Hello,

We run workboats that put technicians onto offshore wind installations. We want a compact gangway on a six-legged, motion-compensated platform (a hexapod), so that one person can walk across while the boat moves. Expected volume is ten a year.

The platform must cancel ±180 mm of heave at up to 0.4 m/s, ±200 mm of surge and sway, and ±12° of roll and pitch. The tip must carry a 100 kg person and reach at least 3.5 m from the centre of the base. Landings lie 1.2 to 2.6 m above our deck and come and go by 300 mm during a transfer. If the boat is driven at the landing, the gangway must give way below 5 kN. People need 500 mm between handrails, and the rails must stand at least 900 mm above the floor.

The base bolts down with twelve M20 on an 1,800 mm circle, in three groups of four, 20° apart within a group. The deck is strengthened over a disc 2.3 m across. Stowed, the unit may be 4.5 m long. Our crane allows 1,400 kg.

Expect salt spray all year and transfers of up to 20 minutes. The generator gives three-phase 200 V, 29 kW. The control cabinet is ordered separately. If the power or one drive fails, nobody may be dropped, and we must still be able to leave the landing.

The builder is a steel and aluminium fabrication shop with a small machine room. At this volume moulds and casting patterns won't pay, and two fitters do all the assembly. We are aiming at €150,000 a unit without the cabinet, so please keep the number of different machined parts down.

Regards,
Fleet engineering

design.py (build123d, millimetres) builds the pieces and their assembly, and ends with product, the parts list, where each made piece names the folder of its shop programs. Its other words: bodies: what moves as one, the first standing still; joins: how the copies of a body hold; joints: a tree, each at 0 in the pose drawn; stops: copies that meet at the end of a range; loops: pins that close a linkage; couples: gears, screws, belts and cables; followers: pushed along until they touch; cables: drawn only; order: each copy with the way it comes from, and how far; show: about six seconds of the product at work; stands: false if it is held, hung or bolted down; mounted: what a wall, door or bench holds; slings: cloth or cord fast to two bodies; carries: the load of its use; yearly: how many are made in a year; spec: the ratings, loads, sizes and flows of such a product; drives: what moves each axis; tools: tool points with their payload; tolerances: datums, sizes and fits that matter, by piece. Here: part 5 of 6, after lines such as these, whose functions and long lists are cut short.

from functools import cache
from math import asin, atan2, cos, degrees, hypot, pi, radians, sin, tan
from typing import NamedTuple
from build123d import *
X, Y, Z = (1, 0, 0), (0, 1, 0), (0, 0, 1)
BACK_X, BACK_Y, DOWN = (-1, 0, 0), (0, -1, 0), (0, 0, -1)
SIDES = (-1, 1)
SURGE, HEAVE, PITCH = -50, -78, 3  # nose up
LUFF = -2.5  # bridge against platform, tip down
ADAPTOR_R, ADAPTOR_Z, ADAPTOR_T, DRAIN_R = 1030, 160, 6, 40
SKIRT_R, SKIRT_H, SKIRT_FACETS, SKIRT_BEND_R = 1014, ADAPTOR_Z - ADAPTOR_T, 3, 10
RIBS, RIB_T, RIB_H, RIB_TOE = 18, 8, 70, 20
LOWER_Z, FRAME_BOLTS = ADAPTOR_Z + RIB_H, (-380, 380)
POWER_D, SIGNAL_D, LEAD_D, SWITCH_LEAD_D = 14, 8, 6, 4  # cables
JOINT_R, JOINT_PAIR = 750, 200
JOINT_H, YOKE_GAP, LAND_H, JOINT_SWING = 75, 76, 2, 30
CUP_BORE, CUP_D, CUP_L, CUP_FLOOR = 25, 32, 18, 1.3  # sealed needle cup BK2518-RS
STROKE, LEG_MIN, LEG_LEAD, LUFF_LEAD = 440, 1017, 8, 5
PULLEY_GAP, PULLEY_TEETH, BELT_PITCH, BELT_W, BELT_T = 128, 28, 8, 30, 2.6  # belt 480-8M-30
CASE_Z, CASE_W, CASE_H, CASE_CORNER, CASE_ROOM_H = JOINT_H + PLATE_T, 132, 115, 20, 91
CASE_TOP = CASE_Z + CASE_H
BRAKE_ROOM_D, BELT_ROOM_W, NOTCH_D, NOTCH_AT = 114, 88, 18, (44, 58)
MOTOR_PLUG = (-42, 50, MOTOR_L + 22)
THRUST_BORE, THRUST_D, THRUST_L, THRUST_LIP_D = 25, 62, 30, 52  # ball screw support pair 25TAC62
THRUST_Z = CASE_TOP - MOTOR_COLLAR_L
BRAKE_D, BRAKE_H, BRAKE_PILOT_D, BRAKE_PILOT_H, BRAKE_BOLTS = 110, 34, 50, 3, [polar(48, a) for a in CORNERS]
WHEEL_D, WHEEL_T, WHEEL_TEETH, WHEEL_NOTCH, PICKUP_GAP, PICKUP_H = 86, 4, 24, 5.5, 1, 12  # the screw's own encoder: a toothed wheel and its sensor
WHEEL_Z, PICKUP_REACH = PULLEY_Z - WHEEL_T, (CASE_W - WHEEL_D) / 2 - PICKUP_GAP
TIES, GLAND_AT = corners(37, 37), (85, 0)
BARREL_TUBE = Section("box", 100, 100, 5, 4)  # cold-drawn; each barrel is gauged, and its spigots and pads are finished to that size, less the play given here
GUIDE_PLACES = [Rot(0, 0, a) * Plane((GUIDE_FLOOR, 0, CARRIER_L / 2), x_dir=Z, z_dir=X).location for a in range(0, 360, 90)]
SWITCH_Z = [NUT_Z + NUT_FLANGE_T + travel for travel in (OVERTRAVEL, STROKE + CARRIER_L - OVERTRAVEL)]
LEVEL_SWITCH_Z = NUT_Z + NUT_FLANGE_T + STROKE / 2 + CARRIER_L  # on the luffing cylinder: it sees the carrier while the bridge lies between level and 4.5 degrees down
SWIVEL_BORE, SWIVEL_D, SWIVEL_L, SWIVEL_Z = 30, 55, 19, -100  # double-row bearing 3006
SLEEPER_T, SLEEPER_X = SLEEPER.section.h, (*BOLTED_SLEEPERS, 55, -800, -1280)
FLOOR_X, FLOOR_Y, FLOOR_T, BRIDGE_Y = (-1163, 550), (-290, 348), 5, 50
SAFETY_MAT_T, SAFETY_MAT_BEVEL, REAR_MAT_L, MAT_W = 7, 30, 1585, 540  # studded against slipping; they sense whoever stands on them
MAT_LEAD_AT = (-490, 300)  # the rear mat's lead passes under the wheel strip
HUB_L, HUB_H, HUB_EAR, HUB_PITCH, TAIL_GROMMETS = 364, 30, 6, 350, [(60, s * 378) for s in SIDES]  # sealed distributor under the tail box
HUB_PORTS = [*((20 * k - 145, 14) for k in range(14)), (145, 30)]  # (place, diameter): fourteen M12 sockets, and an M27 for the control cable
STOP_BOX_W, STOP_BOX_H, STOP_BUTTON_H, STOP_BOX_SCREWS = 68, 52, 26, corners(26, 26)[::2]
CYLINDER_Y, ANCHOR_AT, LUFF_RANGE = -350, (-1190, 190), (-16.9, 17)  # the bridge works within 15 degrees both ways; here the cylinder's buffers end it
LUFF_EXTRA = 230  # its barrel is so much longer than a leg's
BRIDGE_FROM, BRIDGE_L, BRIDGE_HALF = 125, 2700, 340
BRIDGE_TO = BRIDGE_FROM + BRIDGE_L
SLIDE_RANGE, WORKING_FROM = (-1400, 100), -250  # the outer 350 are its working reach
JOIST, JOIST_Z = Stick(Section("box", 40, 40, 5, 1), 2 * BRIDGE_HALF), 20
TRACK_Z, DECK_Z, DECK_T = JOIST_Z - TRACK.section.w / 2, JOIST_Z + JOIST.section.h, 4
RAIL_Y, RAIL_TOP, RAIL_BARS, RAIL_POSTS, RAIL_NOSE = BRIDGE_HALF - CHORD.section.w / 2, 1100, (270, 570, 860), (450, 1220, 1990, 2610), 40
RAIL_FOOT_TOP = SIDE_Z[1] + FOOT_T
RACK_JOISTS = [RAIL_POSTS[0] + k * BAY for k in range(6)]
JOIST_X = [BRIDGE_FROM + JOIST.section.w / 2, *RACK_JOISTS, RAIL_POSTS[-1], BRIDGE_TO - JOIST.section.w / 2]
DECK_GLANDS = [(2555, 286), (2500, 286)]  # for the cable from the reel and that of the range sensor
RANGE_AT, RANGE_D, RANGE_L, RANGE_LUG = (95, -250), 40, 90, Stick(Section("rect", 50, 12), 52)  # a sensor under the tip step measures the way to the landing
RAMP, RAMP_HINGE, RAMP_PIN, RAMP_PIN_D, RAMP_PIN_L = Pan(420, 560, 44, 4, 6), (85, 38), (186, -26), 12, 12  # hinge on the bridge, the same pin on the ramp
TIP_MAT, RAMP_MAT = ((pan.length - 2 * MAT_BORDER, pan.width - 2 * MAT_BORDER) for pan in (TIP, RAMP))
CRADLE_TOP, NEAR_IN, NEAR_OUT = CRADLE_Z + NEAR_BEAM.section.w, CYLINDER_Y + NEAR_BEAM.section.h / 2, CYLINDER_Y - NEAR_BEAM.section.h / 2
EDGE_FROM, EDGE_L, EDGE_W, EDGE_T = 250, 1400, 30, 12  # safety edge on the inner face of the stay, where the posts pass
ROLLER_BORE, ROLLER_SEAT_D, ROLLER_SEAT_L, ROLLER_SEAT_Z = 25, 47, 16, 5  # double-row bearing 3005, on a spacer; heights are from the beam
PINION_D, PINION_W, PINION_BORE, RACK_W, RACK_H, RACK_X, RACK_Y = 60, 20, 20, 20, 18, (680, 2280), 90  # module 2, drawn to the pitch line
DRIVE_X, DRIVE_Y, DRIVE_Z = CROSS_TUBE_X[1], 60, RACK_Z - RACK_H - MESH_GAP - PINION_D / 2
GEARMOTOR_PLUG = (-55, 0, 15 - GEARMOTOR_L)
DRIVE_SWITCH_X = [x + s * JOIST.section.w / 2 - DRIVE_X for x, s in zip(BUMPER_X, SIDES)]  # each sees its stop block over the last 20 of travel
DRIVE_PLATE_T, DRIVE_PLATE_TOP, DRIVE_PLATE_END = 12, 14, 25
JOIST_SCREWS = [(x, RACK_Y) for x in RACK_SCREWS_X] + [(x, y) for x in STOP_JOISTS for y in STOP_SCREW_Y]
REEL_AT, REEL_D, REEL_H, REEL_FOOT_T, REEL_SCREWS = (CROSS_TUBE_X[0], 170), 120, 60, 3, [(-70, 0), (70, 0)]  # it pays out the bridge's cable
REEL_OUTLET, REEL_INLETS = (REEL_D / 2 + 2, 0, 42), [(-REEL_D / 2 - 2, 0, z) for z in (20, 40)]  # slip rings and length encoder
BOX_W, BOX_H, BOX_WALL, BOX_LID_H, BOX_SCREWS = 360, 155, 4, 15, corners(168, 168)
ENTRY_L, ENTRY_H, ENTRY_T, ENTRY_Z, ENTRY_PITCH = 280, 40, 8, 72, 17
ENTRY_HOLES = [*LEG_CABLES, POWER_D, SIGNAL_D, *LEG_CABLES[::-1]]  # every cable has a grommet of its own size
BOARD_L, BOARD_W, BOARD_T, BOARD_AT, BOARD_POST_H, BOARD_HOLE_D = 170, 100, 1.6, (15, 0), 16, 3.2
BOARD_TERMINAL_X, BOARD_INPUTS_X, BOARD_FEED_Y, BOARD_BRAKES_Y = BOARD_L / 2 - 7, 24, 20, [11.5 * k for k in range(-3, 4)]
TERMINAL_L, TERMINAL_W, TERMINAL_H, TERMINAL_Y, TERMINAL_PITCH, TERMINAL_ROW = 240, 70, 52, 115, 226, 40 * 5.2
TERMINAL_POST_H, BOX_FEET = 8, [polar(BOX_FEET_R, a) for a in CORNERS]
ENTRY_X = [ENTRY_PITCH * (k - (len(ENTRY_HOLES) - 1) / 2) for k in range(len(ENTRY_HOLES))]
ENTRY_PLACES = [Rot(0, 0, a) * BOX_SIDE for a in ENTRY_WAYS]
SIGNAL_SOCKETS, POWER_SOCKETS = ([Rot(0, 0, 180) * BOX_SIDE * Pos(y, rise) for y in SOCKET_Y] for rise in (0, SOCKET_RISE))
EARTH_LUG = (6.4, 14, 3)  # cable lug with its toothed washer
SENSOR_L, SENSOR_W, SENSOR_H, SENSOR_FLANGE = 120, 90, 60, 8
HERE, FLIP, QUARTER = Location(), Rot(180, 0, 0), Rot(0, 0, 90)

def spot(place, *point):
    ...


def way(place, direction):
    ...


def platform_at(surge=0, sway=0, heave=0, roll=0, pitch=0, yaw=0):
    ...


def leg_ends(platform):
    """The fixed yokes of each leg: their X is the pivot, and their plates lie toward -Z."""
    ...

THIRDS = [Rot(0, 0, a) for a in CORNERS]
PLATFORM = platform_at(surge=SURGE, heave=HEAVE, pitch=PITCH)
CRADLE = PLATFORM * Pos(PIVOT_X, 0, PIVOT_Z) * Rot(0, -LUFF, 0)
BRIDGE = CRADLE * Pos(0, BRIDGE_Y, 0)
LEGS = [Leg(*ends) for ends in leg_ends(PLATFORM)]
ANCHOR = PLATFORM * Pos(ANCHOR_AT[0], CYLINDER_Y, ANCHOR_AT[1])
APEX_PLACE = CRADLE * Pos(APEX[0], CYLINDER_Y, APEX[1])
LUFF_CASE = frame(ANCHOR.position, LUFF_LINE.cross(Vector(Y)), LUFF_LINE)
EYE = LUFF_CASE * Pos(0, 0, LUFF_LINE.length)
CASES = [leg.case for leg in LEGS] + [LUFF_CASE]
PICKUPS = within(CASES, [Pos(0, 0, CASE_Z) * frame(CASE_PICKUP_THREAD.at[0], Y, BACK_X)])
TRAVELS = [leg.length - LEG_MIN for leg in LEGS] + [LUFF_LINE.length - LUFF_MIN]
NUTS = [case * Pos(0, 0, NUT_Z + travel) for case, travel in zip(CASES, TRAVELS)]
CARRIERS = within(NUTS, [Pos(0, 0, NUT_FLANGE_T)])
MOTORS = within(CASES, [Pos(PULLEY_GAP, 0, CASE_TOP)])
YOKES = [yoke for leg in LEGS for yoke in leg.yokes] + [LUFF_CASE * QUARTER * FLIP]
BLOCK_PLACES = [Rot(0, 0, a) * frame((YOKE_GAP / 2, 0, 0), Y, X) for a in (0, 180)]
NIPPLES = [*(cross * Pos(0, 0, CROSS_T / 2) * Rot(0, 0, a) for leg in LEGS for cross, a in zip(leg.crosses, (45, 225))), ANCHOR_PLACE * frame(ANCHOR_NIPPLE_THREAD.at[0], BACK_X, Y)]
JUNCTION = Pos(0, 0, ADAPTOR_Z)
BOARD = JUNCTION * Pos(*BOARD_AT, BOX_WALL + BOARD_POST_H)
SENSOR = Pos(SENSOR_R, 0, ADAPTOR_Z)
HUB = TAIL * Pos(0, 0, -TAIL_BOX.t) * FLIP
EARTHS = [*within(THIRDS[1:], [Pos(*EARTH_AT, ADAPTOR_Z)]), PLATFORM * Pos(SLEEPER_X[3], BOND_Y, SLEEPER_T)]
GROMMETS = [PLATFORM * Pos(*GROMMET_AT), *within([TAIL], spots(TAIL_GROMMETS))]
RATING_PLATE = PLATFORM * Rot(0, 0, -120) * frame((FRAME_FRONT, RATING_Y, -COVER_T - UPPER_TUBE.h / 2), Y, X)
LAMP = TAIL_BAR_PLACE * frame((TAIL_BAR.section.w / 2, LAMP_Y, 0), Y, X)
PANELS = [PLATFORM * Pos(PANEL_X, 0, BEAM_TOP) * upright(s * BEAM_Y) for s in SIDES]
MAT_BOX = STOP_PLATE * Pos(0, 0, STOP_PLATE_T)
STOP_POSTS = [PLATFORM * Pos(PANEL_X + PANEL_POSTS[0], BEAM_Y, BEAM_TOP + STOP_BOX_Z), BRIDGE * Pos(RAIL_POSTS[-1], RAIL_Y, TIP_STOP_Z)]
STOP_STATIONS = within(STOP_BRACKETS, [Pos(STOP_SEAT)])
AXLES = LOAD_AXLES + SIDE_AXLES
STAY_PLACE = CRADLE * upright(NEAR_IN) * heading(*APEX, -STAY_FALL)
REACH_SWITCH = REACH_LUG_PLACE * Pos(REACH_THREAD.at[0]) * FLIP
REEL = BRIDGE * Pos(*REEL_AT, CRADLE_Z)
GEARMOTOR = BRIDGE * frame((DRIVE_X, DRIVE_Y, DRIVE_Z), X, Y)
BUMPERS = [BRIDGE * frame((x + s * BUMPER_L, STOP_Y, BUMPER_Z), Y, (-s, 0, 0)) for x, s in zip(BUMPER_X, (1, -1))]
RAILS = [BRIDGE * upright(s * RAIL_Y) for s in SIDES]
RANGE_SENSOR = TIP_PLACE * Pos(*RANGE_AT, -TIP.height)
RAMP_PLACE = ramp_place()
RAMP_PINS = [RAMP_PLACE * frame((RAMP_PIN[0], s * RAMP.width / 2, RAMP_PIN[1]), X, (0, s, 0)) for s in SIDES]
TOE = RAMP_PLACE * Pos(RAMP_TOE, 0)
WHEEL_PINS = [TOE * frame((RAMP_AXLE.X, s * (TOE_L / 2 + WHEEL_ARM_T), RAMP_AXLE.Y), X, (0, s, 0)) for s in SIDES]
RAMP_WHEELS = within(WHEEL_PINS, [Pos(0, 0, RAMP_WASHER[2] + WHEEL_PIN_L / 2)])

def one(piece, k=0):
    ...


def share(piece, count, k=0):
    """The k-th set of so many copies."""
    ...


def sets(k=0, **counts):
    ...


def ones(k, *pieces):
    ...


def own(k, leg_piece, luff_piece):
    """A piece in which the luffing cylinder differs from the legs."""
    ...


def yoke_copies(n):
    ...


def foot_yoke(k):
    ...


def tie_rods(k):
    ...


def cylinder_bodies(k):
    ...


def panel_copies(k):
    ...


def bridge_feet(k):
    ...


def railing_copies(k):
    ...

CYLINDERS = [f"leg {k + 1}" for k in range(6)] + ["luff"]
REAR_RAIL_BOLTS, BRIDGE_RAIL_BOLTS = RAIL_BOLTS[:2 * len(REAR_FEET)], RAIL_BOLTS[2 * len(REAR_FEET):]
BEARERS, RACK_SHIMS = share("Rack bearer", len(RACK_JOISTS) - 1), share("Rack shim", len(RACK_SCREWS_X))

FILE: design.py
BODIES = {
    "base": share("Adaptor plate", 3),
    **{name: copies for k in range(7) for name, copies in cylinder_bodies(k).items()},
    "platform": [*sets(Upper_short_side=3, Upper_long_side=3, Frame_cover=1, Bolting_pad=4, Pad_gusset=4, Lifting_lug=2, Rear_beam=2, Beam_cap=4, Sleeper=5, Sleeper_screw=10, Walkway_bolt=8, Rear_floor=1, Floor_screw=8, Step=1,
                       Tread=3, Tail_box=1, Tail_box_screw=4, Tail_bar=1, Eyebolt=4, Tail_plug=2, Lamp=1, Stop_plate=1, Mat_box=1, Stop_bracket=1, Stop_button=1, Stop_button_screw=4, Rear_mat=1, Cable_cover=1, Cover_screw=2,
                       Pivot_bracket=2, Bracket_screw=4, Bracket_dowel=4, Pivot_pin=2, Keeper_screw=6,
                       Cylinder_anchor=1, Anchor_pin=1, Anchor_screw=3, Anchor_dowel=2, Cover_grommet=1, Tail_grommet=2, Distributor=1, Distributor_screw=2,
                       Outrigger=1, Outrigger_post=2, Outrigger_cap=1, Anchor_shim=2, Anchor_washer=2, Anchor_bolt=2, Anchor_seal=2, Wheel_strip=2, Rating_plate=1), "Joint nipple-13",
                 *sets(1, Corner_plate=3, Pedestal=3, Pedestal_screw=12, Boot=3), *ones(2, "Earth lug", "Earth screw"), *REAR_RAIL_BOLTS, *panel_copies(0), *panel_copies(1),
                 *(copy for k in range(6) for copy in yoke_copies(4 * k + 3))],
    "cradle": [*sets(2, Pivot_pin=1, Keeper_screw=3),
               *sets(Near_beam=1, Far_cheek=1, Cross_tube=3, Tube_cap=6, King_post=1, Stay=1, Heel_gusset=1, Heel_doubler=1, Toe_gusset=2, Apex_gusset=2, Near_boss=1, Far_boss=1, Pivot_bush=2, Eye_inner_ring=1,
                     Roller_beam=2, Roller_pin=8, Setting_sleeve=8, Roller_screw=8, Side_roller_pin=4, Side_roller_screw=4, Roller_spacer=12, Roller_inner_ring=12,
                     Drive_plate=1, Bumper_post=2, Bumper=2, Slide_switch=2, Gearmotor_case=1, Gearmotor_screw=4, Cable_reel=1, Reel_screw=2, Reach_lug=1, Reach_switch=1, Safety_edge=1, Heel_rib=1, Toe_rib=1)],
    "pinion": ["Gearmotor shaft-1", "Pinion-1", "End washer-1", "End screw-1"],
    **{f"roller {k + 1}": [copy, one("Roller outer ring", k)] for k, copy in enumerate(sets(Load_roller=8, Side_roller=4))},
    "bridge": [*sets(Side_plate=2, Chord=2, Track=2, Joist=len(JOIST_X), Post_stub=8, Rail_cap=2, Bridge_floor=1, Rack=1, Stop_block=2, Joist_screw=len(JOIST_SCREWS), Tip_step=1, Tip_rib=2, Tip_mat=1, Fender=1, Fender_screw=3, Ramp_lug=2),
               *BEARERS, *RACK_SHIMS, *sets(Bridge_mat=1, Reach_vane=1, Range_lug=1, Range_sensor=1), "Gland-8", "Gland-9",
               *ones(1, "Stop bracket", "Stop button"), *share("Stop button screw", 2, 2), *BRIDGE_RAIL_BOLTS, *railing_copies(0), *railing_copies(1)],
    "ramp": sets(Ramp=1, Ramp_mat=1, Toe_bar=1, Toe_screw=4, Wheel_arm=2, Wheel_pin=2, Ramp_washer=4, Ramp_pin=2, Ramp_nut=2),
    **{f"ramp wheel {k + 1}": [one("Ramp wheel", k)] for k in range(2)},
}


def joined(how, copy, *others):
    return [[copy, other, how] for other in others]


def chain(how, *copies):
    return [[a, b, how] for a, b in zip(copies, copies[1:])]


def ring_welds(level_name, first_corner):
    short, long = share(f"{level_name} short side", 3), share(f"{level_name} long side", 3)
    return [weld for k in range(3) for copy in (short[k], one("Corner plate", first_corner + k)) for weld in joined("weld", copy, long[k], long[k - 1])] + \
           [[short[k], one("Corner plate", first_corner + k), "weld"] for k in range(3)]


def panel_welds(k):
    (front, back), corner, stub, post = share("Panel end", 2, k), share("Panel corner", 4, k), share("Panel stub", 2, k), share("Panel post", 3, k)
    return [*chain("weld", post[2], stub[0], corner[0], front, corner[1], one("Panel rail", k), corner[2], back, corner[3], stub[1], post[0]), *joined("weld", one("Panel rail", k), *post),
            *(weld for n, kind in enumerate(("Panel long bar", "Panel short bar")) for bar in share(kind, 3, k) for weld in joined("weld", bar, *post[n:n + 2])),
            *([a, b, "weld"] for a, b in zip(post, share("Rail foot", 3, k)))]


def railing_welds(k):
    post, bars = share("Bridge post", 4, k), share("Bridge long bar", 6, k) + share("Bridge short bar", 3, k)
    return [*joined("weld", one("Bridge rail", k), *post), *joined("weld", one("Hoop", k), one("Bridge rail", k), post[3], *ones(k, "Strut", "Hoop ear")),
            *joined("weld", one("Strut web", k), post[3], *ones(k, "Strut", "Hoop")), *joined("weld", one("Hoop bar", k), post[3], one("Hoop", k)),
            *(weld for n, bar in enumerate(bars) for weld in joined("weld", bar, *post[n // 3:n // 3 + 2])), *([a, b, "weld"] for a, b in zip(post + [one("Strut", k)], bridge_feet(k)))]


def sleeve_joins(k):
    cover, gaiter = ones(k, "Motor cover left", "Motor cover right"), ones(k, "Gaiter left", "Gaiter right")
    return [[*cover, "sew"], [*gaiter, "sew"], *joined("clamp", one("Hem band", k), *cover), *joined("clamp", one("Cuff band", k), *gaiter), *joined("glue", one("Leg foot", k), *cover),
            *joined("glue", one("Gaiter collar", k), one("Swivel housing", k), *gaiter), *joined("glue", one("Neck collar", k), one("Front cap", k), *cover)]


PLATES, CROSS_TUBES, JOISTS = share("Adaptor plate", 3), share("Cross tube", 3), share("Joist", len(JOIST_X))
JOINS = [  # All welds are MIG or TIG fillets and butts.
    *chain("weld", *PLATES, PLATES[0]), *chain("weld", *share("Skirt", 6), "Skirt-1"), *chain("weld", *share("Ring wall", 3), "Ring wall-1"),
    *([one("Skirt", k), PLATES[(k + 1) // 2 % 3], "weld"] for k in range(6)), *(weld for k in range(3) for weld in joined("weld", one("Ring wall", k), PLATES[k], PLATES[(k + 1) % 3])),
    *(weld for k in range(RIBS) for weld in joined("weld", one("Rib", k), PLATES[(k + 3) // 6 % 3], one("Ring wall", k // 6))),
    *([one("Frame seat", k), PLATES[(k + 1) // 2 % 3], "weld"] for k in range(6)),
    *([one("Skirt rib", k), one("Skirt", k // SKIRT_FACETS), "weld"] for k in range(RIBS)),
    *([one("Bolt sleeve", k), one("Lower long side", k // 2), "weld"] for k in range(6)),
    *ring_welds("Lower", 0), *ring_welds("Upper", 3), *joined("weld", "Frame cover-1", *sets(Upper_short_side=3, Upper_long_side=3)),
    *(weld for k, n in enumerate((2, 2, 1, 0)) for weld in chain("weld", one("Upper long side", n), *ones(k, "Bolting pad", "Pad gusset"), one("Upper long side", n))),
    *([one("Lifting lug", k), one("Upper short side", n), "weld"] for k, n in enumerate((2, 0))),
    *joined("weld", "Outrigger-1", "Upper short side-2", *sets(Outrigger_post=2, Outrigger_cap=1)),
    *(weld for arm in share("Wheel arm", 2) for weld in joined("weld", arm, "Ramp-1", "Toe bar-1")), *joined("weld", "Reach vane-1", *JOISTS[1:3]),
    ["Reach lug-1", "Drive plate-1", "weld"], ["Range lug-1", "Tip step-1", "weld"], ["Heel rib-1", "Heel gusset-1", "weld"], ["Toe rib-1", "Toe gusset-1", "weld"],
    *panel_welds(0), *panel_welds(1), *railing_welds(0), *railing_welds(1), ["Stop plate-1", "Panel post-5", "weld"], *joined("weld", "Tail bar-1", "Tail box-1", *share("Tail plug", 2)), ["Step-1", "Sleeper-5", "weld"],
    *(weld for copy in ("Near beam-1", "Far cheek-1", *share("Roller beam", 2)) for weld in joined("weld", copy, *CROSS_TUBES)), ["Drive plate-1", CROSS_TUBES[1], "weld"],
    *([one("Tube cap", k), CROSS_TUBES[k // 2], "weld"] for k in range(6)), ["Heel doubler-1", CROSS_TUBES[0], "weld"], ["Stop bracket-1", "Panel post-4", "weld"], ["Stop bracket-2", "Bridge post-8", "weld"],
    *joined("weld", "Near beam-1", "King post-1", *sets(Heel_gusset=1, Heel_doubler=1, Toe_gusset=2)), *joined("weld", "King post-1", *sets(Heel_gusset=1, Heel_doubler=1, Apex_gusset=2)),
    *(weld for k, bearer in enumerate(BEARERS) for weld in joined("weld", bearer, "Bridge floor-1", *JOISTS[k + 1:k + 3])),
    *joined("weld", "Stay-1", *sets(Toe_gusset=2, Apex_gusset=2)), ["Near boss-1", "Heel gusset-1", "weld"], ["Far boss-1", "Far cheek-1", "weld"], *joined("weld", "Drive plate-1", *share("Bumper post", 2)),
    *(weld for k in range(2) for weld in joined("weld", one("Side plate", k), *ones(k, "Chord", "Track"), "Bridge floor-1") + joined("weld", one("Track", k), *JOISTS)),
    *(weld for k in range(8) for weld in joined("weld", one("Post stub", k), "Bridge floor-1", one("Chord", k // 4))),
    *joined("weld", "Bridge floor-1", *JOISTS), *joined("weld", "Tip step-1", JOISTS[-1], *share("Tip rib", 2)), *joined("weld", JOISTS[0], *share("Ramp lug", 2)),
    *([one("Needle cup", k), one("Joint block", k), "press"] for k in range(2 * len(YOKES))),
    *(join for k in range(7) for join in [[*ones(k, "Front cap", "Rod bush"), "press"], [one("Lower buffer", k), one("Thrust cap", k), "glue"], [one("Upper buffer", k), one("Front cap", k), "glue"]]),
    *([*BODIES[f"roller {k + 1}"], "press"] for k in range(len(AXLES))), *([one("Foot dowel", k), one("Leg foot", k // 2), "press"] for k in range(2 * len(CASES))),
    *([one("Bracket dowel", k), one("Pivot bracket", k // 2), "press"] for k in range(4)),
    ["Pivot bush-1", "Near boss-1", "press"], ["Pivot bush-2", "Far boss-1", "press"], ["Eye outer ring-1", "Rod eye-1", "press"], ["Anchor pin-1", "Cylinder anchor-1", "press"], ["Cover grommet-1", "Frame cover-1", "press"],
    *joined("press", "Rear beam-1", *share("Anchor dowel", 2)), *([one("Beam cap", k), one("Rear beam", k % 2), "press"] for k in range(4)), *([*ones(k, "Rail cap", "Bridge rail"), "press"] for k in range(2)),
    ["Stop tube-1", "Nut carrier-7", "glue"], *(join for k in range(6) for join in sleeve_joins(k)),
    *([one("Boot", k), one("Pedestal", k), "glue"] for k in range(6)),  # hook-and-loop tape
    *joined("glue", "Step-1", *share("Tread", 3)), ["Safety edge-1", "Stay-1", "glue"], ["Rating plate-1", "Upper long side-2", "glue"],
    ["Tip mat-1", "Tip step-1", "glue"], ["Ramp mat-1", "Ramp-1", "glue"], ["Rear mat-1", "Rear floor-1", "glue"], ["Bridge mat-1", "Bridge floor-1", "glue"],  # on double-sided tape, so that they peel off the screws below
]


# ================================================================ motion


def joint(name, kind, on, moves, place, axis, span=None, **more):
    return {"name": name, "type": kind, "on": on, "moves": moves, "at": place.position, "axis": way(place, axis), **({"range": span} if span else {}), **more}


def stroke(k):
    return -TRAVELS[k], STROKE - TRAVELS[k]


def cylinder_joints(k):
    name, case, swing = CYLINDERS[k], CASES[k], (-JOINT_SWING, JOINT_SWING)
    inside = [joint(f"{name} stroke", "slide", f"{name} barrel", f"{name} rod", NUTS[k], Z, stroke(k)),
              joint(f"{name} screw", "hinge", f"{name} barrel", f"{name} screw", case * Pos(0, 0, THRUST_Z + THRUST_L / 2), Z), joint(f"{name} rotor", "hinge", f"{name} barrel", f"{name} rotor", MOTORS[k], Z)]
    if k == 6:
        return [joint("luff foot", "hinge", "platform", "luff barrel", case, Y, (-8, 8)), *inside]
    leg = LEGS[k]
    return [joint(f"{name} lower pivot", "hinge", "base", f"{name} lower cross", leg.yokes[0], X, swing), joint(f"{name} foot", "hinge", f"{name} lower cross", f"{name} barrel", case, Y, swing), *inside,
            joint(f"{name} swivel", "hinge", f"{name} rod", f"{name} head", leg.head * Pos(0, 0, SWIVEL_Z), Z, (-60, 60)), joint(f"{name} head", "hinge", f"{name} head", f"{name} upper cross", leg.head, X, swing)]


def pose(**freedoms):
    """The six strokes that put the platform there."""
    ends = leg_ends(platform_at(**freedoms))
    return {f"{name} stroke": (high.position - low.position).length - leg.length for name, leg, (low, high) in zip(CYLINDERS, LEGS, ends)}


JOINTS = [*(j for k in range(6) for j in cylinder_joints(k)), joint("leg 1 upper pivot", "hinge", "leg 1 upper cross", "platform", LEGS[0].yokes[3], X, (-JOINT_SWING, JOINT_SWING)),
          joint("luff", "hinge", "platform", "cradle", CRADLE, BACK_Y, (LUFF_RANGE[0] - LUFF, LUFF_RANGE[1] - LUFF)), *cylinder_joints(6),
          joint("telescope", "slide", "cradle", "bridge", BRIDGE * Pos(DRIVE_X, 0, TRACK_Z), X, SLIDE_RANGE), joint("pinion", "hinge", "cradle", "pinion", GEARMOTOR, Z),
          *(joint(f"roller {k + 1}", "hinge", "cradle", f"roller {k + 1}", axle * Pos(0, 0, ROLLER_SEAT_Z + ROLLER_SEAT_L / 2), Z) for k, axle in enumerate(AXLES)),
          joint("ramp", "hinge", "bridge", "ramp", RAMP_PINS[0], DOWN, (-30, 45)), *(joint(f"ramp wheel {k + 1}", "hinge", "ramp", f"ramp wheel {k + 1}", place, Z) for k, place in enumerate(RAMP_WHEELS))]
# Each upper pivot closes its loop in two needle cups.
LOOPS = [*({"between": [f"{name} upper cross", "platform"], "at": spot(leg.yokes[3], s * (YOKE_GAP + CUP_L) / 2, 0, 0), "axis": way(leg.yokes[3], X)}
           for name, leg in list(zip(CYLINDERS, LEGS))[1:] for s in SIDES), {"between": ["luff rod", "cradle"], "at": APEX_PLACE.position, "axis": way(APEX_PLACE, Y)}]
COUPLES = [*(couple for k, name in enumerate(CYLINDERS) for couple in (
    {"follows": f"{name} screw", "drive": f"{name} stroke", "ratio": -360 / (LEG_LEAD if k < 6 else LUFF_LEAD), "between": [own(k, "Leg screw", "Luff screw"), own(k, "Leg nut", "Luff nut")], "unit": True},
    {"follows": f"{name} rotor", "drive": f"{name} screw", "between": share("Pulley", 2, k)[::-1], "belt": one("Belt", k)})),
    {"follows": "pinion", "drive": "telescope", "ratio": 360 / (pi * PINION_D), "between": ["Pinion-1", "Rack-1"], "unit": True}]
STOPS = [*({"joint": f"{name} stroke", "at": at, "between": pair} for k, name in enumerate(CYLINDERS)
           for at, pair in zip(stroke(k), ([own(k, "Leg nut", "Luff nut"), one("Lower buffer", k)], [own(k, "Nut carrier", "Stop tube"), one("Upper buffer", k)]))),
         {"joint": "telescope", "at": SLIDE_RANGE[0], "between": ["Stop block-2", "Bumper-2"]}, {"joint": "telescope", "at": SLIDE_RANGE[1], "between": ["Stop block-1", "Bumper-1"]}]
# Legs: 12.6 N m, limited to 28 at peak, on a lead of 8 at 90%; the screw brake alone holds 15,700 N. Luff: 12.6 N m on a lead of 5, on an arm of 725 to 750; its drive is limited to 18 N m,
# the legs' 20,000 N. Telescope: 2.4 N m x 30 on a radius of 30 at 85%, limited to 2500 N by its slip clutch.
DRIVES = [*({"joint": f"{name} stroke", "by": ones(k, "Servo case", "Servo rotor"), "rated": 8900, "peak": 20000, "speed": 400, "brake": True} for k, name in enumerate(CYLINDERS[:6])),
          {"joint": "luff", "by": ones(6, "Servo case", "Servo rotor"), "rated": 10300, "peak": 14700, "speed": 19, "brake": True},
          {"joint": "telescope", "by": ["Gearmotor case-1", "Gearmotor shaft-1"], "rated": 2000, "peak": 2500, "speed": 300, "brake": True}]
# The strokes give the platform 200 in heave, 250 in surge and sway and 15 degrees about each axis, both ways, one at a time. In its working reach the bridge luffs 15 degrees both ways
# and follows the landing; there its rails stay 230 short of the apex, and its heel 24 over the floor. It leaves a landing by drawing back to the end of that reach,
# and is then levelled and stowed: the interlock of level switch and reach switch lets it come right in only between level and 4.5 degrees down.
SHOW = [{"move": {**pose(heave=-120), "luff": -1, "telescope": -900}, "seconds": 1.5}, {"move": {**pose(heave=120), "luff": 0, "telescope": 0}, "seconds": 1.5},
        {"move": {**pose(sway=120, roll=8), "luff": -6, "telescope": 70}, "seconds": 1}, {"move": {**pose(surge=120, pitch=-6), "luff": 10, "telescope": 0}, "seconds": 1},
        {"move": {**pose(sway=-120, roll=-8, yaw=8), "luff": 3}, "seconds": 1}, {"move": {**pose(surge=SURGE, heave=HEAVE, pitch=PITCH), "luff": 0}, "seconds": 1}]


# ================================================================ cables

# Power: the cabinet's eight servo drives (three-phase 200 V, 20 A rated and 44 A for 3 s a leg, at its limit of 28 N m, each behind its breaker) come in at the two power sockets, four to each, on contacts of 70 A.
# 24 V: a supply of 20 A in the cabinet, by the two signal sockets, in three fused rails: screw brakes 6 A, the motors' holding brakes 6 A, sensors and lamp 1 A.
# Earth: each motor has its own core; the box is earthed by its terminal rails, and adaptor and walkway each by a lead of 16 mm2 on a screw of its own.
# Leg and luff motors: a drive each; power cable 4 x 4 + 2 x 1 mm2, its phases crimped straight into a power socket, its earth and holding brake cores on a terminal strip.
# Their encoders and thermistors: 5 V from the drive; the cable runs unbroken, with its screen, into a screened module of a signal socket.
# Telescope motor: its own drive, 15 A peak; one hybrid cable for power, brake and encoder, which end likewise.
# Screw brakes, 7 x 0.85 A: 24 V from the brake board, through its fuse and two force-guided relays in series, one on each stop channel; their break contacts are read back before each start.
# Each brake also has its own transistor, on an output of the safety controller, and a clamp of 47 V: it bites 50 ms after a trip, 15 for the controller and 35 for the brake.
# The luff brake's pair goes from the board to a terminal strip, and on in the control cable.
# Pulse sensors: 24 V, 96 counts a turn of each screw, to the cabinet's safety controller, which compares each with its motor's encoder. A tenth of a turn between them
# is a broken or jumped belt, and drops the brakes at once: a loaded leg sinks about 16, the luffing rod 5.
# Switches, lamp, range and motion sensors and the reel's length encoder: 24 V, to the cabinet's inputs and outputs; those on the walkway by way of the distributor and the control cable, of 28 cores.
# Limit switches: the safety controller drops a cylinder's brakes if it passes one at over half speed, or if its pulse sensor counts 20 beyond it (33 on the luffing cylinder).
# Interlock: level switch and reach switch go to the safety controller, which checks each against its axis's encoder. Luff and telescope have torque only while at least one of the two is made.
# Stop buttons, at the entry, at the tip and on the cabinet beside the base: two channels in series, to the safety controller. It ramps the drives down, opens both channels
# of the board so that all brakes close, and 0.3 s later removes the torque.
# Safety mats, on rear floor, ramp, bridge and tip step: one four-wire loop through all, to the safety controller. With a foot on any of them the telescope has torque only while the reach switch
# is made, and at 100 mm/s at most: it keeps the fender on the landing by the range sensor. The safety edge on the stay stops it. The bridge's mats, sensor and stop button go by the cable reel.
# Withdrawal: a battery in the cabinet carries the drives' DC link and the 24 V for two minutes, in which the bridge is cleared and drawn in and the platform lowered.
# A fault in a leg brakes the legs alone, and luff and telescope draw the bridge clear. Braked or not, the bridge gives way at 2500 N, by its slip clutch, and a tackle can haul it in.
# With the drives dead, a hold-to-run key switch on the battery lifts both brakes of one cylinder at a time, which is then wound by its crank hub, with 13 N m at most.
# Cables are tied down every 300 mm and at both ends of each loop of slack; the ties are left off, and each loom in the box is drawn as one cable

COIL_AT, COIL_R, COIL_TURNS = (-585, -505, -40), 140, 2  # the control cable's spare length, hung on the near beam


def run(body, place, *points):
    """Points of a cable on one body: (position, heading) in the frame of place."""
    return [[body, spot(place, *point), way(place, heading_).normalized()] for point, heading_ in points]


def cable(d, *runs):
    return {"d": d, "finish": "black rubber", "through": [point for points in runs for point in points]}


def backward(points):
    return [[body, point, -heading_] for body, point, heading_ in reversed(points)]


def into_box(corner, hole, end):
    """Through one grommet of an entry plate and on to a terminal."""
    x = ENTRY_X[hole]
    return run("base", JUNCTION * ENTRY_PLACES[corner], ((x, 4, 70), DOWN), ((x, 0, ENTRY_T), DOWN), ((x, 0, -12), DOWN)) + [end]


def terminal(corner, hole):
    """The terminal block that a grommet's cable lands on."""
    inside = spot(JUNCTION * ENTRY_PLACES[corner], ENTRY_X[hole], 0, 0)
    side = 1 if inside.Y > 0 else -1
    x = inside.X * 0.8 if corner else TERMINAL_ROW / 2 - 22
    y, heading_ = (side * TERMINAL_Y, (0, -side, -0.3)) if corner else (side * (TERMINAL_Y - 20 + 0.35 * abs(inside.Y)), (-1, side * 0.6, -0.3))
    return run("base", JUNCTION, ((x, y, BOX_WALL + TERMINAL_POST_H + TERMINAL_H), heading_))[0]


def contact(corner, hole, sockets):
    """Where a grommet's cable ends in the nearer of two sockets."""
    inside = spot(JUNCTION * ENTRY_PLACES[corner], ENTRY_X[hole], 0, 0)
    side = 1 if inside.Y > 0 else -1
    return run("base", JUNCTION * sockets[side < 0], ((side * (inside.X - 36) * 0.28, 0, -18), Z))[0]


def board_terminal(k):
    """The brake terminals stand in a row along the board's +X edge."""
    return run("base", BOARD, ((BOARD_TERMINAL_X + 4, BOARD_BRAKES_Y[k], 6), (-1, 0, -0.3)))[0]


def from_brake(k):
    return run(f"{CYLINDERS[k]} barrel", CASES[k], ((BRAKE_D / 2, 0, CASE_Z + 20), X), ((*GLAND_AT, CASE_Z), DOWN), ((*GLAND_AT, JOINT_H - 26), DOWN))


def leg_cables(k):
    body, case, corner, s = f"{CYLINDERS[k]} barrel", CASES[k], k // 2, SIDES[k % 2]
    holes = range(len(ENTRY_HOLES))[::-s]
    plug_x, plug_y, plug_z = PULLEY_GAP + MOTOR_PLUG[0], MOTOR_PLUG[1], CASE_TOP + MOTOR_PLUG[2]

    def down_the_notch(x, y):
        return run(body, case, ((x, y, CASE_TOP + 10), DOWN), ((x, y, JOINT_H - 5), DOWN), ((x + 70, y, 15), X))

    def over_the_frame(lane):
        return run("base", THIRDS[corner], ((JOINT_R - 260, s * (125 - 22 * lane), LOWER_Z + 10), (-1, 0, -0.4)))

    def from_plug(side):
        return run(body, case, ((plug_x, side * plug_y, plug_z), BACK_X), ((NOTCH_AT[0], side * NOTCH_AT[1], plug_z - 42), DOWN))

    def from_switch(z, x):
        y = -s * (NOTCH_AT[1] + 5)
        return run(body, case, ((-BARREL_TUBE.w / 2 - 22, 0, z), BACK_X), ((-83, -s * 18, z - 6), (0, -s, -0.4)), ((-50, -s * 60, z - 25), (1, 0, -0.3))) + down_the_notch(x, y)

    def from_pulse_sensor():
        x, y, z = 4 - CASE_W / 2 - PICKUP_H, -s * (NOTCH_AT[1] + 5), WHEEL_Z + WHEEL_T / 2
        return run(body, case, ((x, -s * 6, z), (0, -s, 0)), ((x + 3, -s * 46, z), (0, -s, 0)), ((-46, -s * 71, z), X), ((20, -s * 70, z), X), ((NOTCH_AT[0], y, z - 35), DOWN)) + down_the_notch(NOTCH_AT[0], y)[1:]

    return [cable(POWER_D, from_plug(s), down_the_notch(NOTCH_AT[0], s * NOTCH_AT[1]), over_the_frame(0), into_box(corner, holes[0], contact(corner, holes[0], POWER_SOCKETS))),
            cable(SIGNAL_D, from_plug(-s), down_the_notch(NOTCH_AT[0], -s * (NOTCH_AT[1] - 3)), over_the_frame(2), into_box(corner, holes[2], contact(corner, holes[2], SIGNAL_SOCKETS))),
            cable(LEAD_D, from_brake(k), run(body, case, ((GLAND_AT[0] + 45, 0, 12), X)), over_the_frame(1), into_box(corner, holes[1], board_terminal(k))),
            cable(SWITCH_LEAD_D, from_pulse_sensor(), over_the_frame(3), into_box(corner, holes[3], terminal(corner, holes[3]))),
            *(cable(SWITCH_LEAD_D, from_switch(z, NOTCH_AT[0] + 5 * n), over_the_frame(3.6 + 0.2 * n), into_box(corner, hole, terminal(corner, hole))) for z, n, hole in zip(SWITCH_Z, SIDES, holes[4:]))]


def slack_loop(side, lane):
    """Round a loop that lies on the adaptor, and up the middle."""
    reach = 420 + lane
    return run("base", HERE, ((-130, side * reach, ADAPTOR_Z + 20), BACK_X), ((150 - reach, side * 280, ADAPTOR_Z + 110), (0.3, -side, 0.6)), ((-90 - lane - 25 * side, side * 60 - 70, 520), Z))


def trunk(corner, hole, lane, sockets=None):
    end = contact(corner, hole, sockets) if sockets else terminal(corner, hole)
    round_the_box = [] if corner else run("base", JUNCTION, ((310, 70, 100), Y), ((200, 340, 50), (-1, 1, -0.2)))
    return backward(into_box(corner, hole, end)) + round_the_box + slack_loop(-1 if corner == 2 else 1, lane)


def through_cover(x, y):
    return run("platform", GROMMETS[0], ((x, y, -220), Z), ((x, y, 0), Z))


def to_luff_plug(side, y):
    return run("platform", PLATFORM, ((-290, y, 65), BACK_X), ((-560, y, 55), BACK_X)) + \
        run("luff barrel", LUFF_CASE, ((-70, side * (MOTOR_PLUG[1] + 10), CASE_TOP + MOTOR_PLUG[2]), X), ((40, side * (MOTOR_PLUG[1] + 8), CASE_TOP + MOTOR_PLUG[2]), X),
            ((PULLEY_GAP + MOTOR_PLUG[0], side * MOTOR_PLUG[1], CASE_TOP + MOTOR_PLUG[2]), X))


def to_port(n, x, y, heading_):
    """To a socket of the distributor, by way of a point below it."""
    at = HUB_PORTS[n][0]
    return run("platform", HUB, ((x, at + y, HUB_H + 55), heading_), ((0, at, HUB_H), DOWN))


def through_tail(grommet, x, y, n):
    place = GROMMETS[1 + grommet]
    under_outrigger = [] if grommet else run("platform", place, ((x, y + 50, -122), Y), ((x - 20, 170, -122), (-0.3, 1, 0)))
    return run("platform", place, ((x, y, 12), DOWN), ((x, y, -40), DOWN)) + under_outrigger + to_port(n, 10, -40 if grommet else 40, Y if grommet else BACK_Y)


def coil():
    x, y, z = COIL_AT
    quarters = [(n, n * pi / 2) for n in range(4 * COIL_TURNS + 1)]
    return run("platform", PLATFORM, *(((x - COIL_R * sin(a), y - n * POWER_D / 4, z - COIL_R * cos(a)), (-cos(a), 0, sin(a))) for n, a in quarters))


def walkway_cables():
    control = cable(POWER_D, trunk(0, 6, 0), run("platform", PLATFORM, ((-150, -250, -330), (-0.1, -0.3, 1)), ((-330, -470, -170), (-1, -0.4, 0))), coil(),
                    run("platform", PLATFORM, ((-950, -380, -190), (-1, 1, 0))), to_port(14, 0, 0, DOWN))
    telescope = cable(POWER_D, trunk(1, 6, 25, POWER_SOCKETS), through_cover(9, -9), run("platform", PLATFORM, ((-110, -360, 65), X), ((150, -350, 36), X), ((450, -340, 38), X)),
                      run("cradle", CRADLE, ((50, -290, -105), (1, 0.6, 0.1)), ((190, -205, -58), X), ((560, -190, -55), X)), run("cradle", GEARMOTOR, (GEARMOTOR_PLUG, X)))
    luff_switches = [cable(SWITCH_LEAD_D, run("luff barrel", LUFF_CASE, ((-BARREL_TUBE.w / 2 - 22, 0, z), BACK_X), ((-95 - 5 * n, 5 * n, z - 30), DOWN)), through_tail(0, 8, 8 * n, 11 + n))
                     for z, n in zip((*SWITCH_Z, LEVEL_SWITCH_Z), (*SIDES, 0))]
    from_switches = [run("cradle", GEARMOTOR, ((x, 0, DRIVE_PLATE_T + 22), Z), ((x - 40, 20, 75 + 4 * n), BACK_X)) for x, n in zip(DRIVE_SWITCH_X, SIDES)]
    from_switches.append(run("cradle", REACH_SWITCH, ((0, 0, 22), Z), ((30, -30, 42), (1, -1, 0))))
    slide_switches = [cable(SWITCH_LEAD_D, start, run("cradle", CRADLE, ((420, 291 + 5 * n, -62), (-1, 0.3, 0)), ((190, 296 + 5 * n, -60), BACK_X), ((70, 361 + 5 * n, -105), (-1, 0.4, 0))),
                            run("platform", PLATFORM, ((560, 386 + 5 * n, 31), BACK_X), ((-900, 386 + 5 * n, 31), BACK_X), ((-990, 372 + 6 * n, 50), BACK_X)), through_tail(1, 6, 6 * n - 6, n))
                      for n, start in enumerate(from_switches)]
    return [cable(POWER_D, trunk(2, 6, 0, POWER_SOCKETS), through_cover(-9, -9), to_luff_plug(1, -385)), cable(SIGNAL_D, trunk(2, 7, 25, SIGNAL_SOCKETS), through_cover(-9, 9), to_luff_plug(-1, -315)), control, telescope,
            *luff_switches, *slide_switches,
            cable(LEAD_D, from_brake(6), run("luff barrel", LUFF_CASE, ((GLAND_AT[0] - 10, -45, 20), BACK_Y), ((30, -85, 50), BACK_X), ((-80, -70, 110), (-1, 0.3, 0.5))),
                  through_tail(0, -8, 0, 8)),
            cable(SWITCH_LEAD_D, run("luff barrel", PICKUPS[6], ((6, 0, PICKUP_H - 4), X), ((25, 0, PICKUP_H + 20), Z)), through_tail(0, 0, -11, 9)),
            cable(LEAD_D, run("platform", LAMP, ((15, 0, 25), X)), run("platform", PLATFORM, ((-1130, -400, -165), Y)), to_port(7, 0, 0, DOWN))]

def safety_cables():
    """The leads of the stop buttons, the mats, the safety edge, the range sensor and the reel."""
    def from_button(n, body, aside):
        return run(body, STOP_STATIONS[n], ((-STOP_BOX_W / 2, aside - 20, STOP_BOX_H - 12), BACK_X)) + run(body, STOP_POSTS[n], ((-25 - aside, -24, -95), DOWN), ((-25 - aside, -24, -700), DOWN))

    def up_through_deck(gland, aside):
        return run("bridge", BRIDGE, ((*gland, deck - 10), Z), ((*gland, RAIL_FOOT_TOP), Z)) + backward(from_button(1, "bridge", aside))

    def from_reel(n):
        rise = n * (LEAD_D + 1)
        return cable(LEAD_D, run("cradle", REEL, (REEL_INLETS[n], BACK_X)), run("cradle", CRADLE, ((190, 270, rise - 58), (-1, 0.6, 0)), ((70, 352, rise - 103), (-1, 0.5, 0))),
                     run("platform", PLATFORM, ((560, 399 + rise, 38), BACK_X), ((-900, 399 + rise, 38), BACK_X), ((-995, 365, 55 + rise), BACK_X)), through_tail(1, -3 - rise, -11, 5 + n))

    deck = DECK_Z + DECK_T
    (gland_x, gland_y), lead_z, edge = DECK_GLANDS[0], SAFETY_MAT_T / 2, TIP_MAT[1] / 2
    return [cable(LEAD_D, from_button(0, "platform", 0), run("platform", PLATFORM, ((-1040, 398, 120), DOWN)), through_tail(1, -3, 11, 3)),
            cable(SWITCH_LEAD_D, run("platform", PLATFORM, ((*MAT_LEAD_AT, SLEEPER_T + FLOOR_T), DOWN), ((-490, 340, 10), Y), ((-470, 402, 70), Z), ((-465, 420, 260), Z)),
                  run("platform", MAT_BOX, ((-15, STOP_BOX_W / 2, 14), BACK_Y))),
            cable(LEAD_D, run("platform", MAT_BOX, ((0, STOP_BOX_W / 2, STOP_BOX_H / 2), Y)),
                  run("platform", PLATFORM, ((-490, 402, 140), DOWN), ((-580, 402, 32), BACK_X), ((-900, 402, 32), BACK_X), ((-1000, 385, 57), BACK_X)), through_tail(1, -8, 0, 4)),
            from_reel(0), from_reel(1),
            cable(LEAD_D, run("cradle", REEL, (REEL_OUTLET, X)),
                  run("bridge", BRIDGE, ((RACK_JOISTS[-1], REEL_AT[1], JOIST_Z - 4), X), ((gland_x - 50, gland_y - 25, JOIST_Z + 4), (1, 0.6, 0))), up_through_deck(DECK_GLANDS[0], 0)),
            cable(SWITCH_LEAD_D, from_button(1, "bridge", 12),
                  run("bridge", BRIDGE, ((gland_x - 12, gland_y, RAIL_FOOT_TOP), DOWN), ((gland_x - 25, 294, deck + 30), DOWN), ((gland_x - 30, MAT_W / 2, deck + lead_z), BACK_Y))),
            cable(SWITCH_LEAD_D, run("bridge", BRIDGE, ((BRIDGE_TO - 60, MAT_W / 2, deck + lead_z), Y), ((BRIDGE_TO - 40, 288, deck + lead_z), X), ((BRIDGE_TO + 45, 278, deck + lead_z), X),
                                     ((BRIDGE_TO + 65, edge, deck + lead_z), BACK_Y))),
            cable(SWITCH_LEAD_D, run("bridge", BRIDGE, ((BRIDGE_FROM + 60, MAT_W / 2, deck + lead_z), Y), ((BRIDGE_FROM + 40, 288, deck + 6), BACK_X), ((RAMP_HINGE[0], 285, deck + 25), BACK_X)),
                  run("ramp", RAMP_PLACE, ((120, 278, 6), BACK_X), ((100, edge, lead_z), BACK_Y))),
            cable(LEAD_D, run("bridge", RANGE_SENSOR, ((0, 0, RANGE_LUG.section.h), Z), ((-24, 0, 35), BACK_X)),
                  run("bridge", BRIDGE, ((BRIDGE_TO + 20, RANGE_AT[1], JOIST_Z - 6), BACK_X), ((RAIL_POSTS[-1] - 30, RANGE_AT[1], JOIST_Z - 6), BACK_X),
                      *(((DECK_GLANDS[1][0], y, JOIST_Z + 4), Y) for y in (-170, gland_y - 32))), up_through_deck(DECK_GLANDS[1], 24)),
            cable(SWITCH_LEAD_D, run("cradle", STAY_PLACE, ((EDGE_FROM + EDGE_L, 0, -4), X)),
                  run("cradle", CRADLE, ((1280, NEAR_IN + 4, 80), DOWN), ((1200, NEAR_IN + 4, -60), BACK_X), ((560, NEAR_IN + 15, -60), BACK_X), ((180, NEAR_IN + 15, -60), BACK_X), ((50, -310, -100), BACK_X)),
                  run("platform", PLATFORM, ((450, -322, 45), BACK_X), ((-560, -322, 45), BACK_X), ((-985, -362, 55), (-1, -0.1, 0))), through_tail(0, 0, 11, 13))]


def box_cables():
    """The sensor's cable, the luff brake's pair, and the looms from the terminal strips and the board to the sockets."""
    looms = [cable(POWER_D, run("base", JUNCTION, ((-TERMINAL_ROW / 2, s * (TERMINAL_Y - 15), 55), (-1, -s * 0.4, 0.2))), run("base", JUNCTION * place, ((0, 0, -18), Z))) for s, place in zip((1, -1), SIGNAL_SOCKETS)]
    feeds = [cable(LEAD_D, run("base", BOARD, ((-BOARD_TERMINAL_X - 4, s * BOARD_FEED_Y, 6), (-1, 0, 0.2))), run("base", JUNCTION * place, ((s * 25, 0, -18), Z))) for s, place in zip((1, -1), SIGNAL_SOCKETS)]
    luff_brake = cable(LEAD_D, run("base", JUNCTION, ((55, TERMINAL_Y - 20, BOX_WALL + TERMINAL_POST_H + TERMINAL_H), (1, 0, 0.5)), ((130, 65, 50), (0.2, -1, -0.6))), [board_terminal(6)])
    inputs = cable(LEAD_D, run("base", BOARD, ((BOARD_INPUTS_X, BOARD_W / 2 - 2, 6), (0, 1, 0.6)), ((BOARD_INPUTS_X - 30, BOARD_W / 2 + 18, 35), (-1, 0, 0.3))), run("base", JUNCTION * SIGNAL_SOCKETS[0], ((40, 0, -18), Z)))
    return [*looms, *feeds, inputs, luff_brake, cable(SIGNAL_D, run("base", SENSOR, ((-SENSOR_L / 2, 0, SENSOR_H / 2), BACK_X)), into_box(0, 7, terminal(0, 7)))]


def earth_leads():
    lug, high = EARTH_LUG[1] / 2, SIGNAL_D / 2 + 0.5
    return [cable(SIGNAL_D, run("base", EARTHS[0], ((-lug, 0, high), (-1, 0, 0.5))), into_box(1, 7, terminal(1, 7))),
            cable(SIGNAL_D, run("base", EARTHS[1], ((0, lug, high), (0, 1, 0.1))), slack_loop(-1, 50), through_cover(9, 9),
                  run("platform", PLATFORM, ((-250, -345, 85), BACK_X), ((-620, -345, 40), BACK_X)), run("platform", EARTHS[2], ((lug, 0, high), (-1, 0, -0.2))))]


CABLES = [*(c for k in range(6) for c in leg_cables(k)), *walkway_cables(), *safety_cables(), *box_cables(), *earth_leads()]


# ================================================================ order of assembly


def listed(copies):
    return [copies] if isinstance(copies, str) else list(copies)


def put(copies, place=HERE, side=Z, travel=100):
    return {"put": listed(copies), "from": way(place, side), "travel": travel}


def singly(copies, place=HERE, side=Z, travel=100):
    return [put(copy, place, side, travel) for copy in copies]


def thread_in(copies, place, *moves):
    """Comes in by several straight moves, given from its seat outward."""
    return {"put": listed(copies), "path": [way(place, move) for move in moves]}


def in_place(copies, how):
    return {"put": listed(copies), "in_place": how}


def group(name, first, *steps):
    return {"group": name, "steps": [{"put": listed(first)}, *steps]}


def block_groups(n):
    return [group(f"block {b + 1}", one("Joint block", b), put(one("Needle cup", b), YOKES[n] * place, DOWN, 25)) for b, place in zip((2 * n, 2 * n + 1), BLOCK_PLACES)]


def blocks_on(n):
    copies = sets(n, Cross_ring=2, Cross_seal=2) if n < 4 * len(LEGS) else share("Anchor seal", 2)
    rings = [put(ring, YOKES[n], side, 35) for ring, side in zip(copies, (X, BACK_X) * 2)]
    return [*rings, put(f"@block {2 * n + 1}", YOKES[n], X, 25), put(f"@block {2 * n + 2}", YOKES[n], BACK_X, 25)]


def nipple_in(n):
    return put(one("Joint nipple", n), NIPPLES[n], Z, 10)


def yoke_screws(n):
    return put(share("Block screw", 4, n), YOKES[n], DOWN, 45)


def cylinder_order(k):
    name, case, foot = CYLINDERS[k], CASES[k], foot_yoke(k)
    long = 900 + LUFF_EXTRA * (k == 6)
    pads = [put(pad, CARRIERS[k] * place, Z, 10) for pad, place in zip(share("Guide pad", 4, k), GUIDE_PLACES)]
    steps = [*(block for n in (range(4 * k, 4 * k + 4) if k < 6 else [foot]) for block in block_groups(n)),
             group(f"{name} ram", [own(k, "Leg screw", "Luff screw"), own(k, "Leg nut", "Luff nut")], put(one("Nut nipple", k), case, Y, 10), put(one("Nut carrier", k), case, Z, 560),
                   put(share("Carrier screw", 6, k), case, DOWN, 35),
                   *singly(ones(k, "Tail bush", "Tail washer", "Tail screw"), case, Z, 25), put(own(k, "Rod", "Luff rod"), case, Z, 560), *pads, *[put("Stop tube-1", case, Z, 1100)] * (k == 6)),
             group(f"{name} belt", share("Pulley", 2, k), in_place(one("Belt", k), "wound")),  # laid round the loose pulleys, which go on their shafts together
             group(f"{name} front", one("Front cap", k), put(one("Rod bush", k), case, DOWN, 65), in_place(one("Wiper", k), "opened"), put(one("Upper buffer", k), case, DOWN, 25)),
             group(f"{name} pivot", one("Cross", 2 * k), nipple_in(2 * k), *blocks_on(foot)) if k < 6 else
             group(f"{name} pivot", "Cylinder anchor-1", put("Anchor pin-1", ANCHOR, Y, 100), nipple_in(2 * k), *blocks_on(foot)),
             group(f"{name} foot", one("Leg foot", k), put(f"@{name} pivot", case, DOWN, 10), yoke_screws(foot), put(ones(k, "Gland", "Crank plug"), case, DOWN, 20),
                   put(ones(k, "Brake body", "Brake disc"), case, Z, 40), put(sets(k, Brake_screw=3, Foot_dowel=2), case, Z, 50))]
    body = [put(ones(k, "Thrust inner ring", "Thrust outer ring"), case, Z, 35), put(one("Thrust cap", k), case, Z, 20), put(one("Lower buffer", k), case, Z, 25), put(f"@{name} ram", case, Z, 150),
            put(own(k, "Barrel", "Luff barrel"), case, Z, long + 300), put(f"@{name} front", case, Z, 520), put(tie_rods(k), case, Z, long), put(share("Tie nut", 4, k), case, Z, 25),
            put(share("Limit switch", 2, k) + ["Level switch-1"] * (k == 6), case, BACK_X, 10), put(ones(k, "Breather", "Grease plug"), case, Y, 10), put(one("Jack screw", k), case, X, 20),
            put(share("Motor nut", 2, 2 * k), case, Y, 25), put(share("Motor nut", 2, 2 * k + 1), case, BACK_Y, 25),
            put(ones(k, "Servo case", "Servo rotor"), case, Z, 70), put(share("Motor screw", 4, k), case, Z, long + 500),  # left slack until the belt is on and jacked tight
            thread_in(one("Key", k), case, (8, 0, 0), (0, 0, -100)), put(f"@{name} belt", case, DOWN, 90), put(ones(k, "Pulse wheel", "Crank hub"), case, DOWN, 60),
            put(ones(k, "Screw locknut", "Crank screw"), case, DOWN, 60), put(one("Pulse sensor", k), case, BACK_X, 35), put(one("Sight plug", k), case, Y, 15), put(f"@{name} foot", case, DOWN, 45),
            *(thread_in(screw, case, (0, 0, -42), (-20, 0, 0), (0, s * 100, 0)) for screw, s in zip(share("Foot screw", 6, k), SIDES)), put(share("Foot screw", 6, k)[2:], case, DOWN, 45)]
    if k == 6:
        eye = group("rod eye", "Rod eye-1", put(["Eye inner ring-1", "Eye outer ring-1"], EYE, BACK_Y, 30))
        return [*steps, eye, group(name, one("Belt case", k), *body, put("@rod eye", case, Z, 30), put(["Eye screw-1", "Cylinder eyebolt-1"], case, X, 15))]
    head = [group(f"{name} top pivot", one("Cross", 2 * k + 1), nipple_in(2 * k + 1), *blocks_on(4 * k + 2)),
            group(f"{name} head", one("Rod head", k), put(f"@{name} top pivot", case, Z, 10), yoke_screws(4 * k + 2), put(one("Swivel housing", k), case, DOWN, 40),
                  put(ones(k, "Swivel inner ring", "Swivel outer ring"), case, DOWN, 50), put(one("Swivel locknut", k), case, DOWN, 30), put(ones(k, "Swivel ring", "Gaiter collar"), case, DOWN, 30))]
    return [*steps, *head, group(name, one("Belt case", k), *body, put(one("Neck collar", k), case, Z, 300), put(f"@{name} head", case, Z, 30), *blocks_on(4 * k), *blocks_on(4 * k + 3))]


def leg_pair(c):
    return group(f"leg pair {c + 1}", one("Pedestal", c), *(step for k in (2 * c, 2 * c + 1) for step in (put(f"@{CYLINDERS[k]}", travel=20), yoke_screws(4 * k))))


def ring_steps(level_name, place):
    return singly([copy for k in range(3) for copy in ones(k, f"{level_name} short side", f"{level_name} long side")][1:], place)


def panel_order(k):
    place, post = PANELS[k], share("Panel post", 3, k)
    (front, back), corner, stub = share("Panel end", 2, k), share("Panel corner", 4, k), share("Panel stub", 2, k)
    return group(f"panel {k + 1}", one("Panel rail", k), put(post, place), put(sets(k, Panel_long_bar=3, Panel_short_bar=3) + stub, place), put(corner, place), put([front, back], place),
                 put(share("Rail foot", 3, k), place, BACK_Y, 20), *[put(["Stop plate-1", "Stop bracket-1"], place, BACK_X, 20)] * k)


def railing_order(k):
    place = RAILS[k]
    return group(f"railing {k + 1}", one("Bridge rail", k), put(share("Bridge post", 4, k), place), put(sets(k, Bridge_long_bar=6, Bridge_short_bar=3, Hoop_bar=1), place), put(one("Hoop", k), place, X),
                 put(one("Strut", k), place), put(ones(k, "Strut web", "Hoop ear"), place), put(bridge_feet(k), place, BACK_Y, 20), *[put("Stop bracket-2", place, BACK_X, 20)] * k, put(one("Rail cap", k), place, BACK_X, 15))


def sleeve_order(k):
    return [put(one("Motor cover left", k), CASES[k], Y, 120), put(one("Motor cover right", k), CASES[k], BACK_Y, 120), in_place(one("Hem band", k), "wound"),
            put(one("Gaiter left", k), CASES[k], Y, 120), put(one("Gaiter right", k), CASES[k], BACK_Y, 120), in_place(one("Cuff band", k), "wound")]


def both_sides(copies, place, travel):
    """The first half of the copies comes from the near side, the second from the far side."""
    half = len(copies) // 2
    return [put(copies[:half], place, BACK_Y, travel), put(copies[half:], place, Y, travel)]


STOOLS = sets(Deck_stool=12, Frame_stool=6)
ROLLER_GROUPS = [f"@roller {k + 1}" for k in range(12)]
ORDER = [
    group("adaptor", PLATES[0], *singly(PLATES[1:]), *singly(share("Skirt", 6), side=DOWN), *singly(share("Ring wall", 3)), put(sets(Rib=RIBS, Frame_seat=6)), put(share("Skirt rib", RIBS), side=DOWN, travel=160)),
    group("lower frame", "Lower short side-1", *ring_steps("Lower", HERE), put(sets(Corner_plate=3, Bolt_sleeve=6))),
    group("upper frame", "Upper short side-1", *ring_steps("Upper", PLATFORM), put(share("Corner plate", 3, 1), PLATFORM, DOWN), put(sets(Bolting_pad=4, Lifting_lug=2), PLATFORM),
          put(share("Pad gusset", 4), PLATFORM, DOWN), put("Frame cover-1", PLATFORM), *singly(["Outrigger-1", "Outrigger cap-1"], PLATFORM, BACK_X), put(share("Outrigger post", 2), PLATFORM),
          in_place("Cover grommet-1", "opened"), put(share("Eyebolt", 2, 1), PLATFORM, Z, 35), put("Rating plate-1", RATING_PLATE, Z, 10)),
    group("junction box", "Junction box-1", put(share("Terminal strip", 2)), put(share("Terminal screw", 4)), put("Box drain-1", side=DOWN, travel=10),
          *(step for n, place in enumerate(ENTRY_PLACES) for step in (put(one("Entry plate", n), place, Z, 25), put(share("Entry screw", 2, n), place, Z, 15))),
          put(sets(Socket=2, Power_socket=2), side=BACK_X, travel=25), put(share("Entry screw", 22)[6:], side=BACK_X, travel=15)),
    *(step for k in range(7) for step in cylinder_order(k)), *(leg_pair(c) for c in range(3)),
    group("step", "Sleeper-5", put("Step-1", PLATFORM), put(share("Tread", 3), PLATFORM)),
    group("tail", "Tail box-1", put("Tail bar-1", PLATFORM, DOWN), *both_sides(share("Tail plug", 2), PLATFORM, 80),
          put("Distributor-1", PLATFORM, DOWN, 150), put(share("Distributor screw", 2), PLATFORM, DOWN, 150),
          in_place(share("Tail grommet", 2), "opened"), put(share("Eyebolt", 2), PLATFORM, Z, 35), put("Lamp-1", LAMP, Z, 15)),
    group("rear section", "Rear beam-1", put(share("Sleeper", 4), PLATFORM, DOWN), put("@step", PLATFORM, DOWN), put("Rear beam-2", PLATFORM), put(share("Sleeper screw", 10), PLATFORM, DOWN, 50),
          put("@tail", PLATFORM, DOWN), put(share("Tail box screw", 4), PLATFORM, DOWN, 150), put(sets(Rear_floor=1, Pivot_bracket=2), PLATFORM), put(share("Wheel strip", 2), PLATFORM),
          put(sets(Floor_screw=8, Bracket_screw=4), PLATFORM, Z, 50), put(share("Bracket dowel", 4), PLATFORM, DOWN, 125),
          put(share("Beam cap", 2), PLATFORM, BACK_X, 15), put(share("Beam cap", 2, 1), PLATFORM, X, 15)),
    *(group(f"roller {k + 1}", wheel, put(ones(k, "Roller inner ring", "Roller outer ring"), axle, Z, 30), put(pin, axle, Z, 30), put(one("Roller spacer", k), axle, DOWN, 10))
      for k, (wheel, pin, axle) in enumerate(zip(sets(Load_roller=8, Side_roller=4), sets(Roller_pin=8, Side_roller_pin=4), AXLES))),
    *(group(f"tube {k + 1}", tube, *both_sides(share("Tube cap", 2, k), CRADLE, 20)) for k, tube in enumerate(CROSS_TUBES)),
    group("cradle", "@tube 2", put(sets(Drive_plate=1, Roller_beam=2), CRADLE), put(["@tube 1", "@tube 3"], CRADLE, DOWN), put(sets(Bumper_post=2, Reach_lug=1, Near_beam=1, Far_cheek=1), CRADLE),
          put("King post-1", CRADLE), *both_sides(["Heel gusset-1", "Heel doubler-1"], CRADLE, 20), *both_sides(share("Apex gusset", 2), CRADLE, 20), put("Stay-1", CRADLE, Z, 150),
          *both_sides(share("Toe gusset", 2), CRADLE, 20), put(["Heel rib-1", "Toe rib-1"], CRADLE, BACK_Y, 20), *both_sides(["Near boss-1", "Far boss-1"], CRADLE, 30), *both_sides(share("Pivot bush", 2), CRADLE, 25),
          put(ROLLER_GROUPS, CRADLE), *(put(share(piece, 4, n), CRADLE, (0, -s, 0), 60) for n, s in enumerate(SIDES) for piece in ("Setting sleeve", "Roller screw")),  # set and tightened once the bridge is on
          put(sets(Side_roller_screw=4, Cable_reel=1), CRADLE), put(share("Reel screw", 2), CRADLE), put("Reach switch-1", CRADLE, DOWN, 15), put("Safety edge-1", CRADLE, Y, 20),
          *(put(one("Bumper", n), place, Z, 25) for n, place in enumerate(BUMPERS)), put(share("Slide switch", 2), GEARMOTOR, Z, 15),
          thread_in(["Gearmotor case-1", "Gearmotor shaft-1"], CRADLE, (0, -45, 0), (0, 0, 120)), put(share("Gearmotor screw", 4), GEARMOTOR, Z, 25),
          put("Pinion-1", GEARMOTOR, Z, 25), put("End washer-1", GEARMOTOR, Z, 10), put("End screw-1", GEARMOTOR, Z, 25)),
    group("bridge", "Bridge floor-1", put(JOISTS, BRIDGE, DOWN), put(BEARERS, BRIDGE, DOWN), put(share("Track", 2), BRIDGE, DOWN), *both_sides(share("Side plate", 2), BRIDGE, 20), put(share("Post stub", 8), BRIDGE, Z, 130),
          put(share("Chord", 2), BRIDGE), put("Tip step-1", BRIDGE, X), put(sets(Tip_rib=2, Range_lug=1, Reach_vane=1), BRIDGE, DOWN), put(share("Ramp lug", 2), BRIDGE, BACK_X),
          put(RACK_SHIMS, BRIDGE, DOWN), put(["Rack-1", "Range sensor-1"], BRIDGE, DOWN),
          put(share("Joist screw", len(RACK_SHIMS)), BRIDGE, Z, 60), put(["Tip mat-1", "Gland-8", "Gland-9"], BRIDGE), put("Fender-1", BRIDGE, X), put(share("Fender screw", 3), BRIDGE, BACK_X, 20)),
    group("ramp", "Ramp-1", put("Toe bar-1", TOE, DOWN, 20), put(share("Toe screw", 4), TOE, Z, 20), put(share("Wheel arm", 2), TOE, DOWN, 70), put("Ramp mat-1", TOE, Z, 20),
          *(put(copy, place, Z, 35) for n, place in enumerate(WHEEL_PINS) for copy in (one("Ramp washer", 2 + n), *ones(n, "Ramp wheel", "Wheel pin")))),
    panel_order(0), panel_order(1), railing_order(0), railing_order(1),
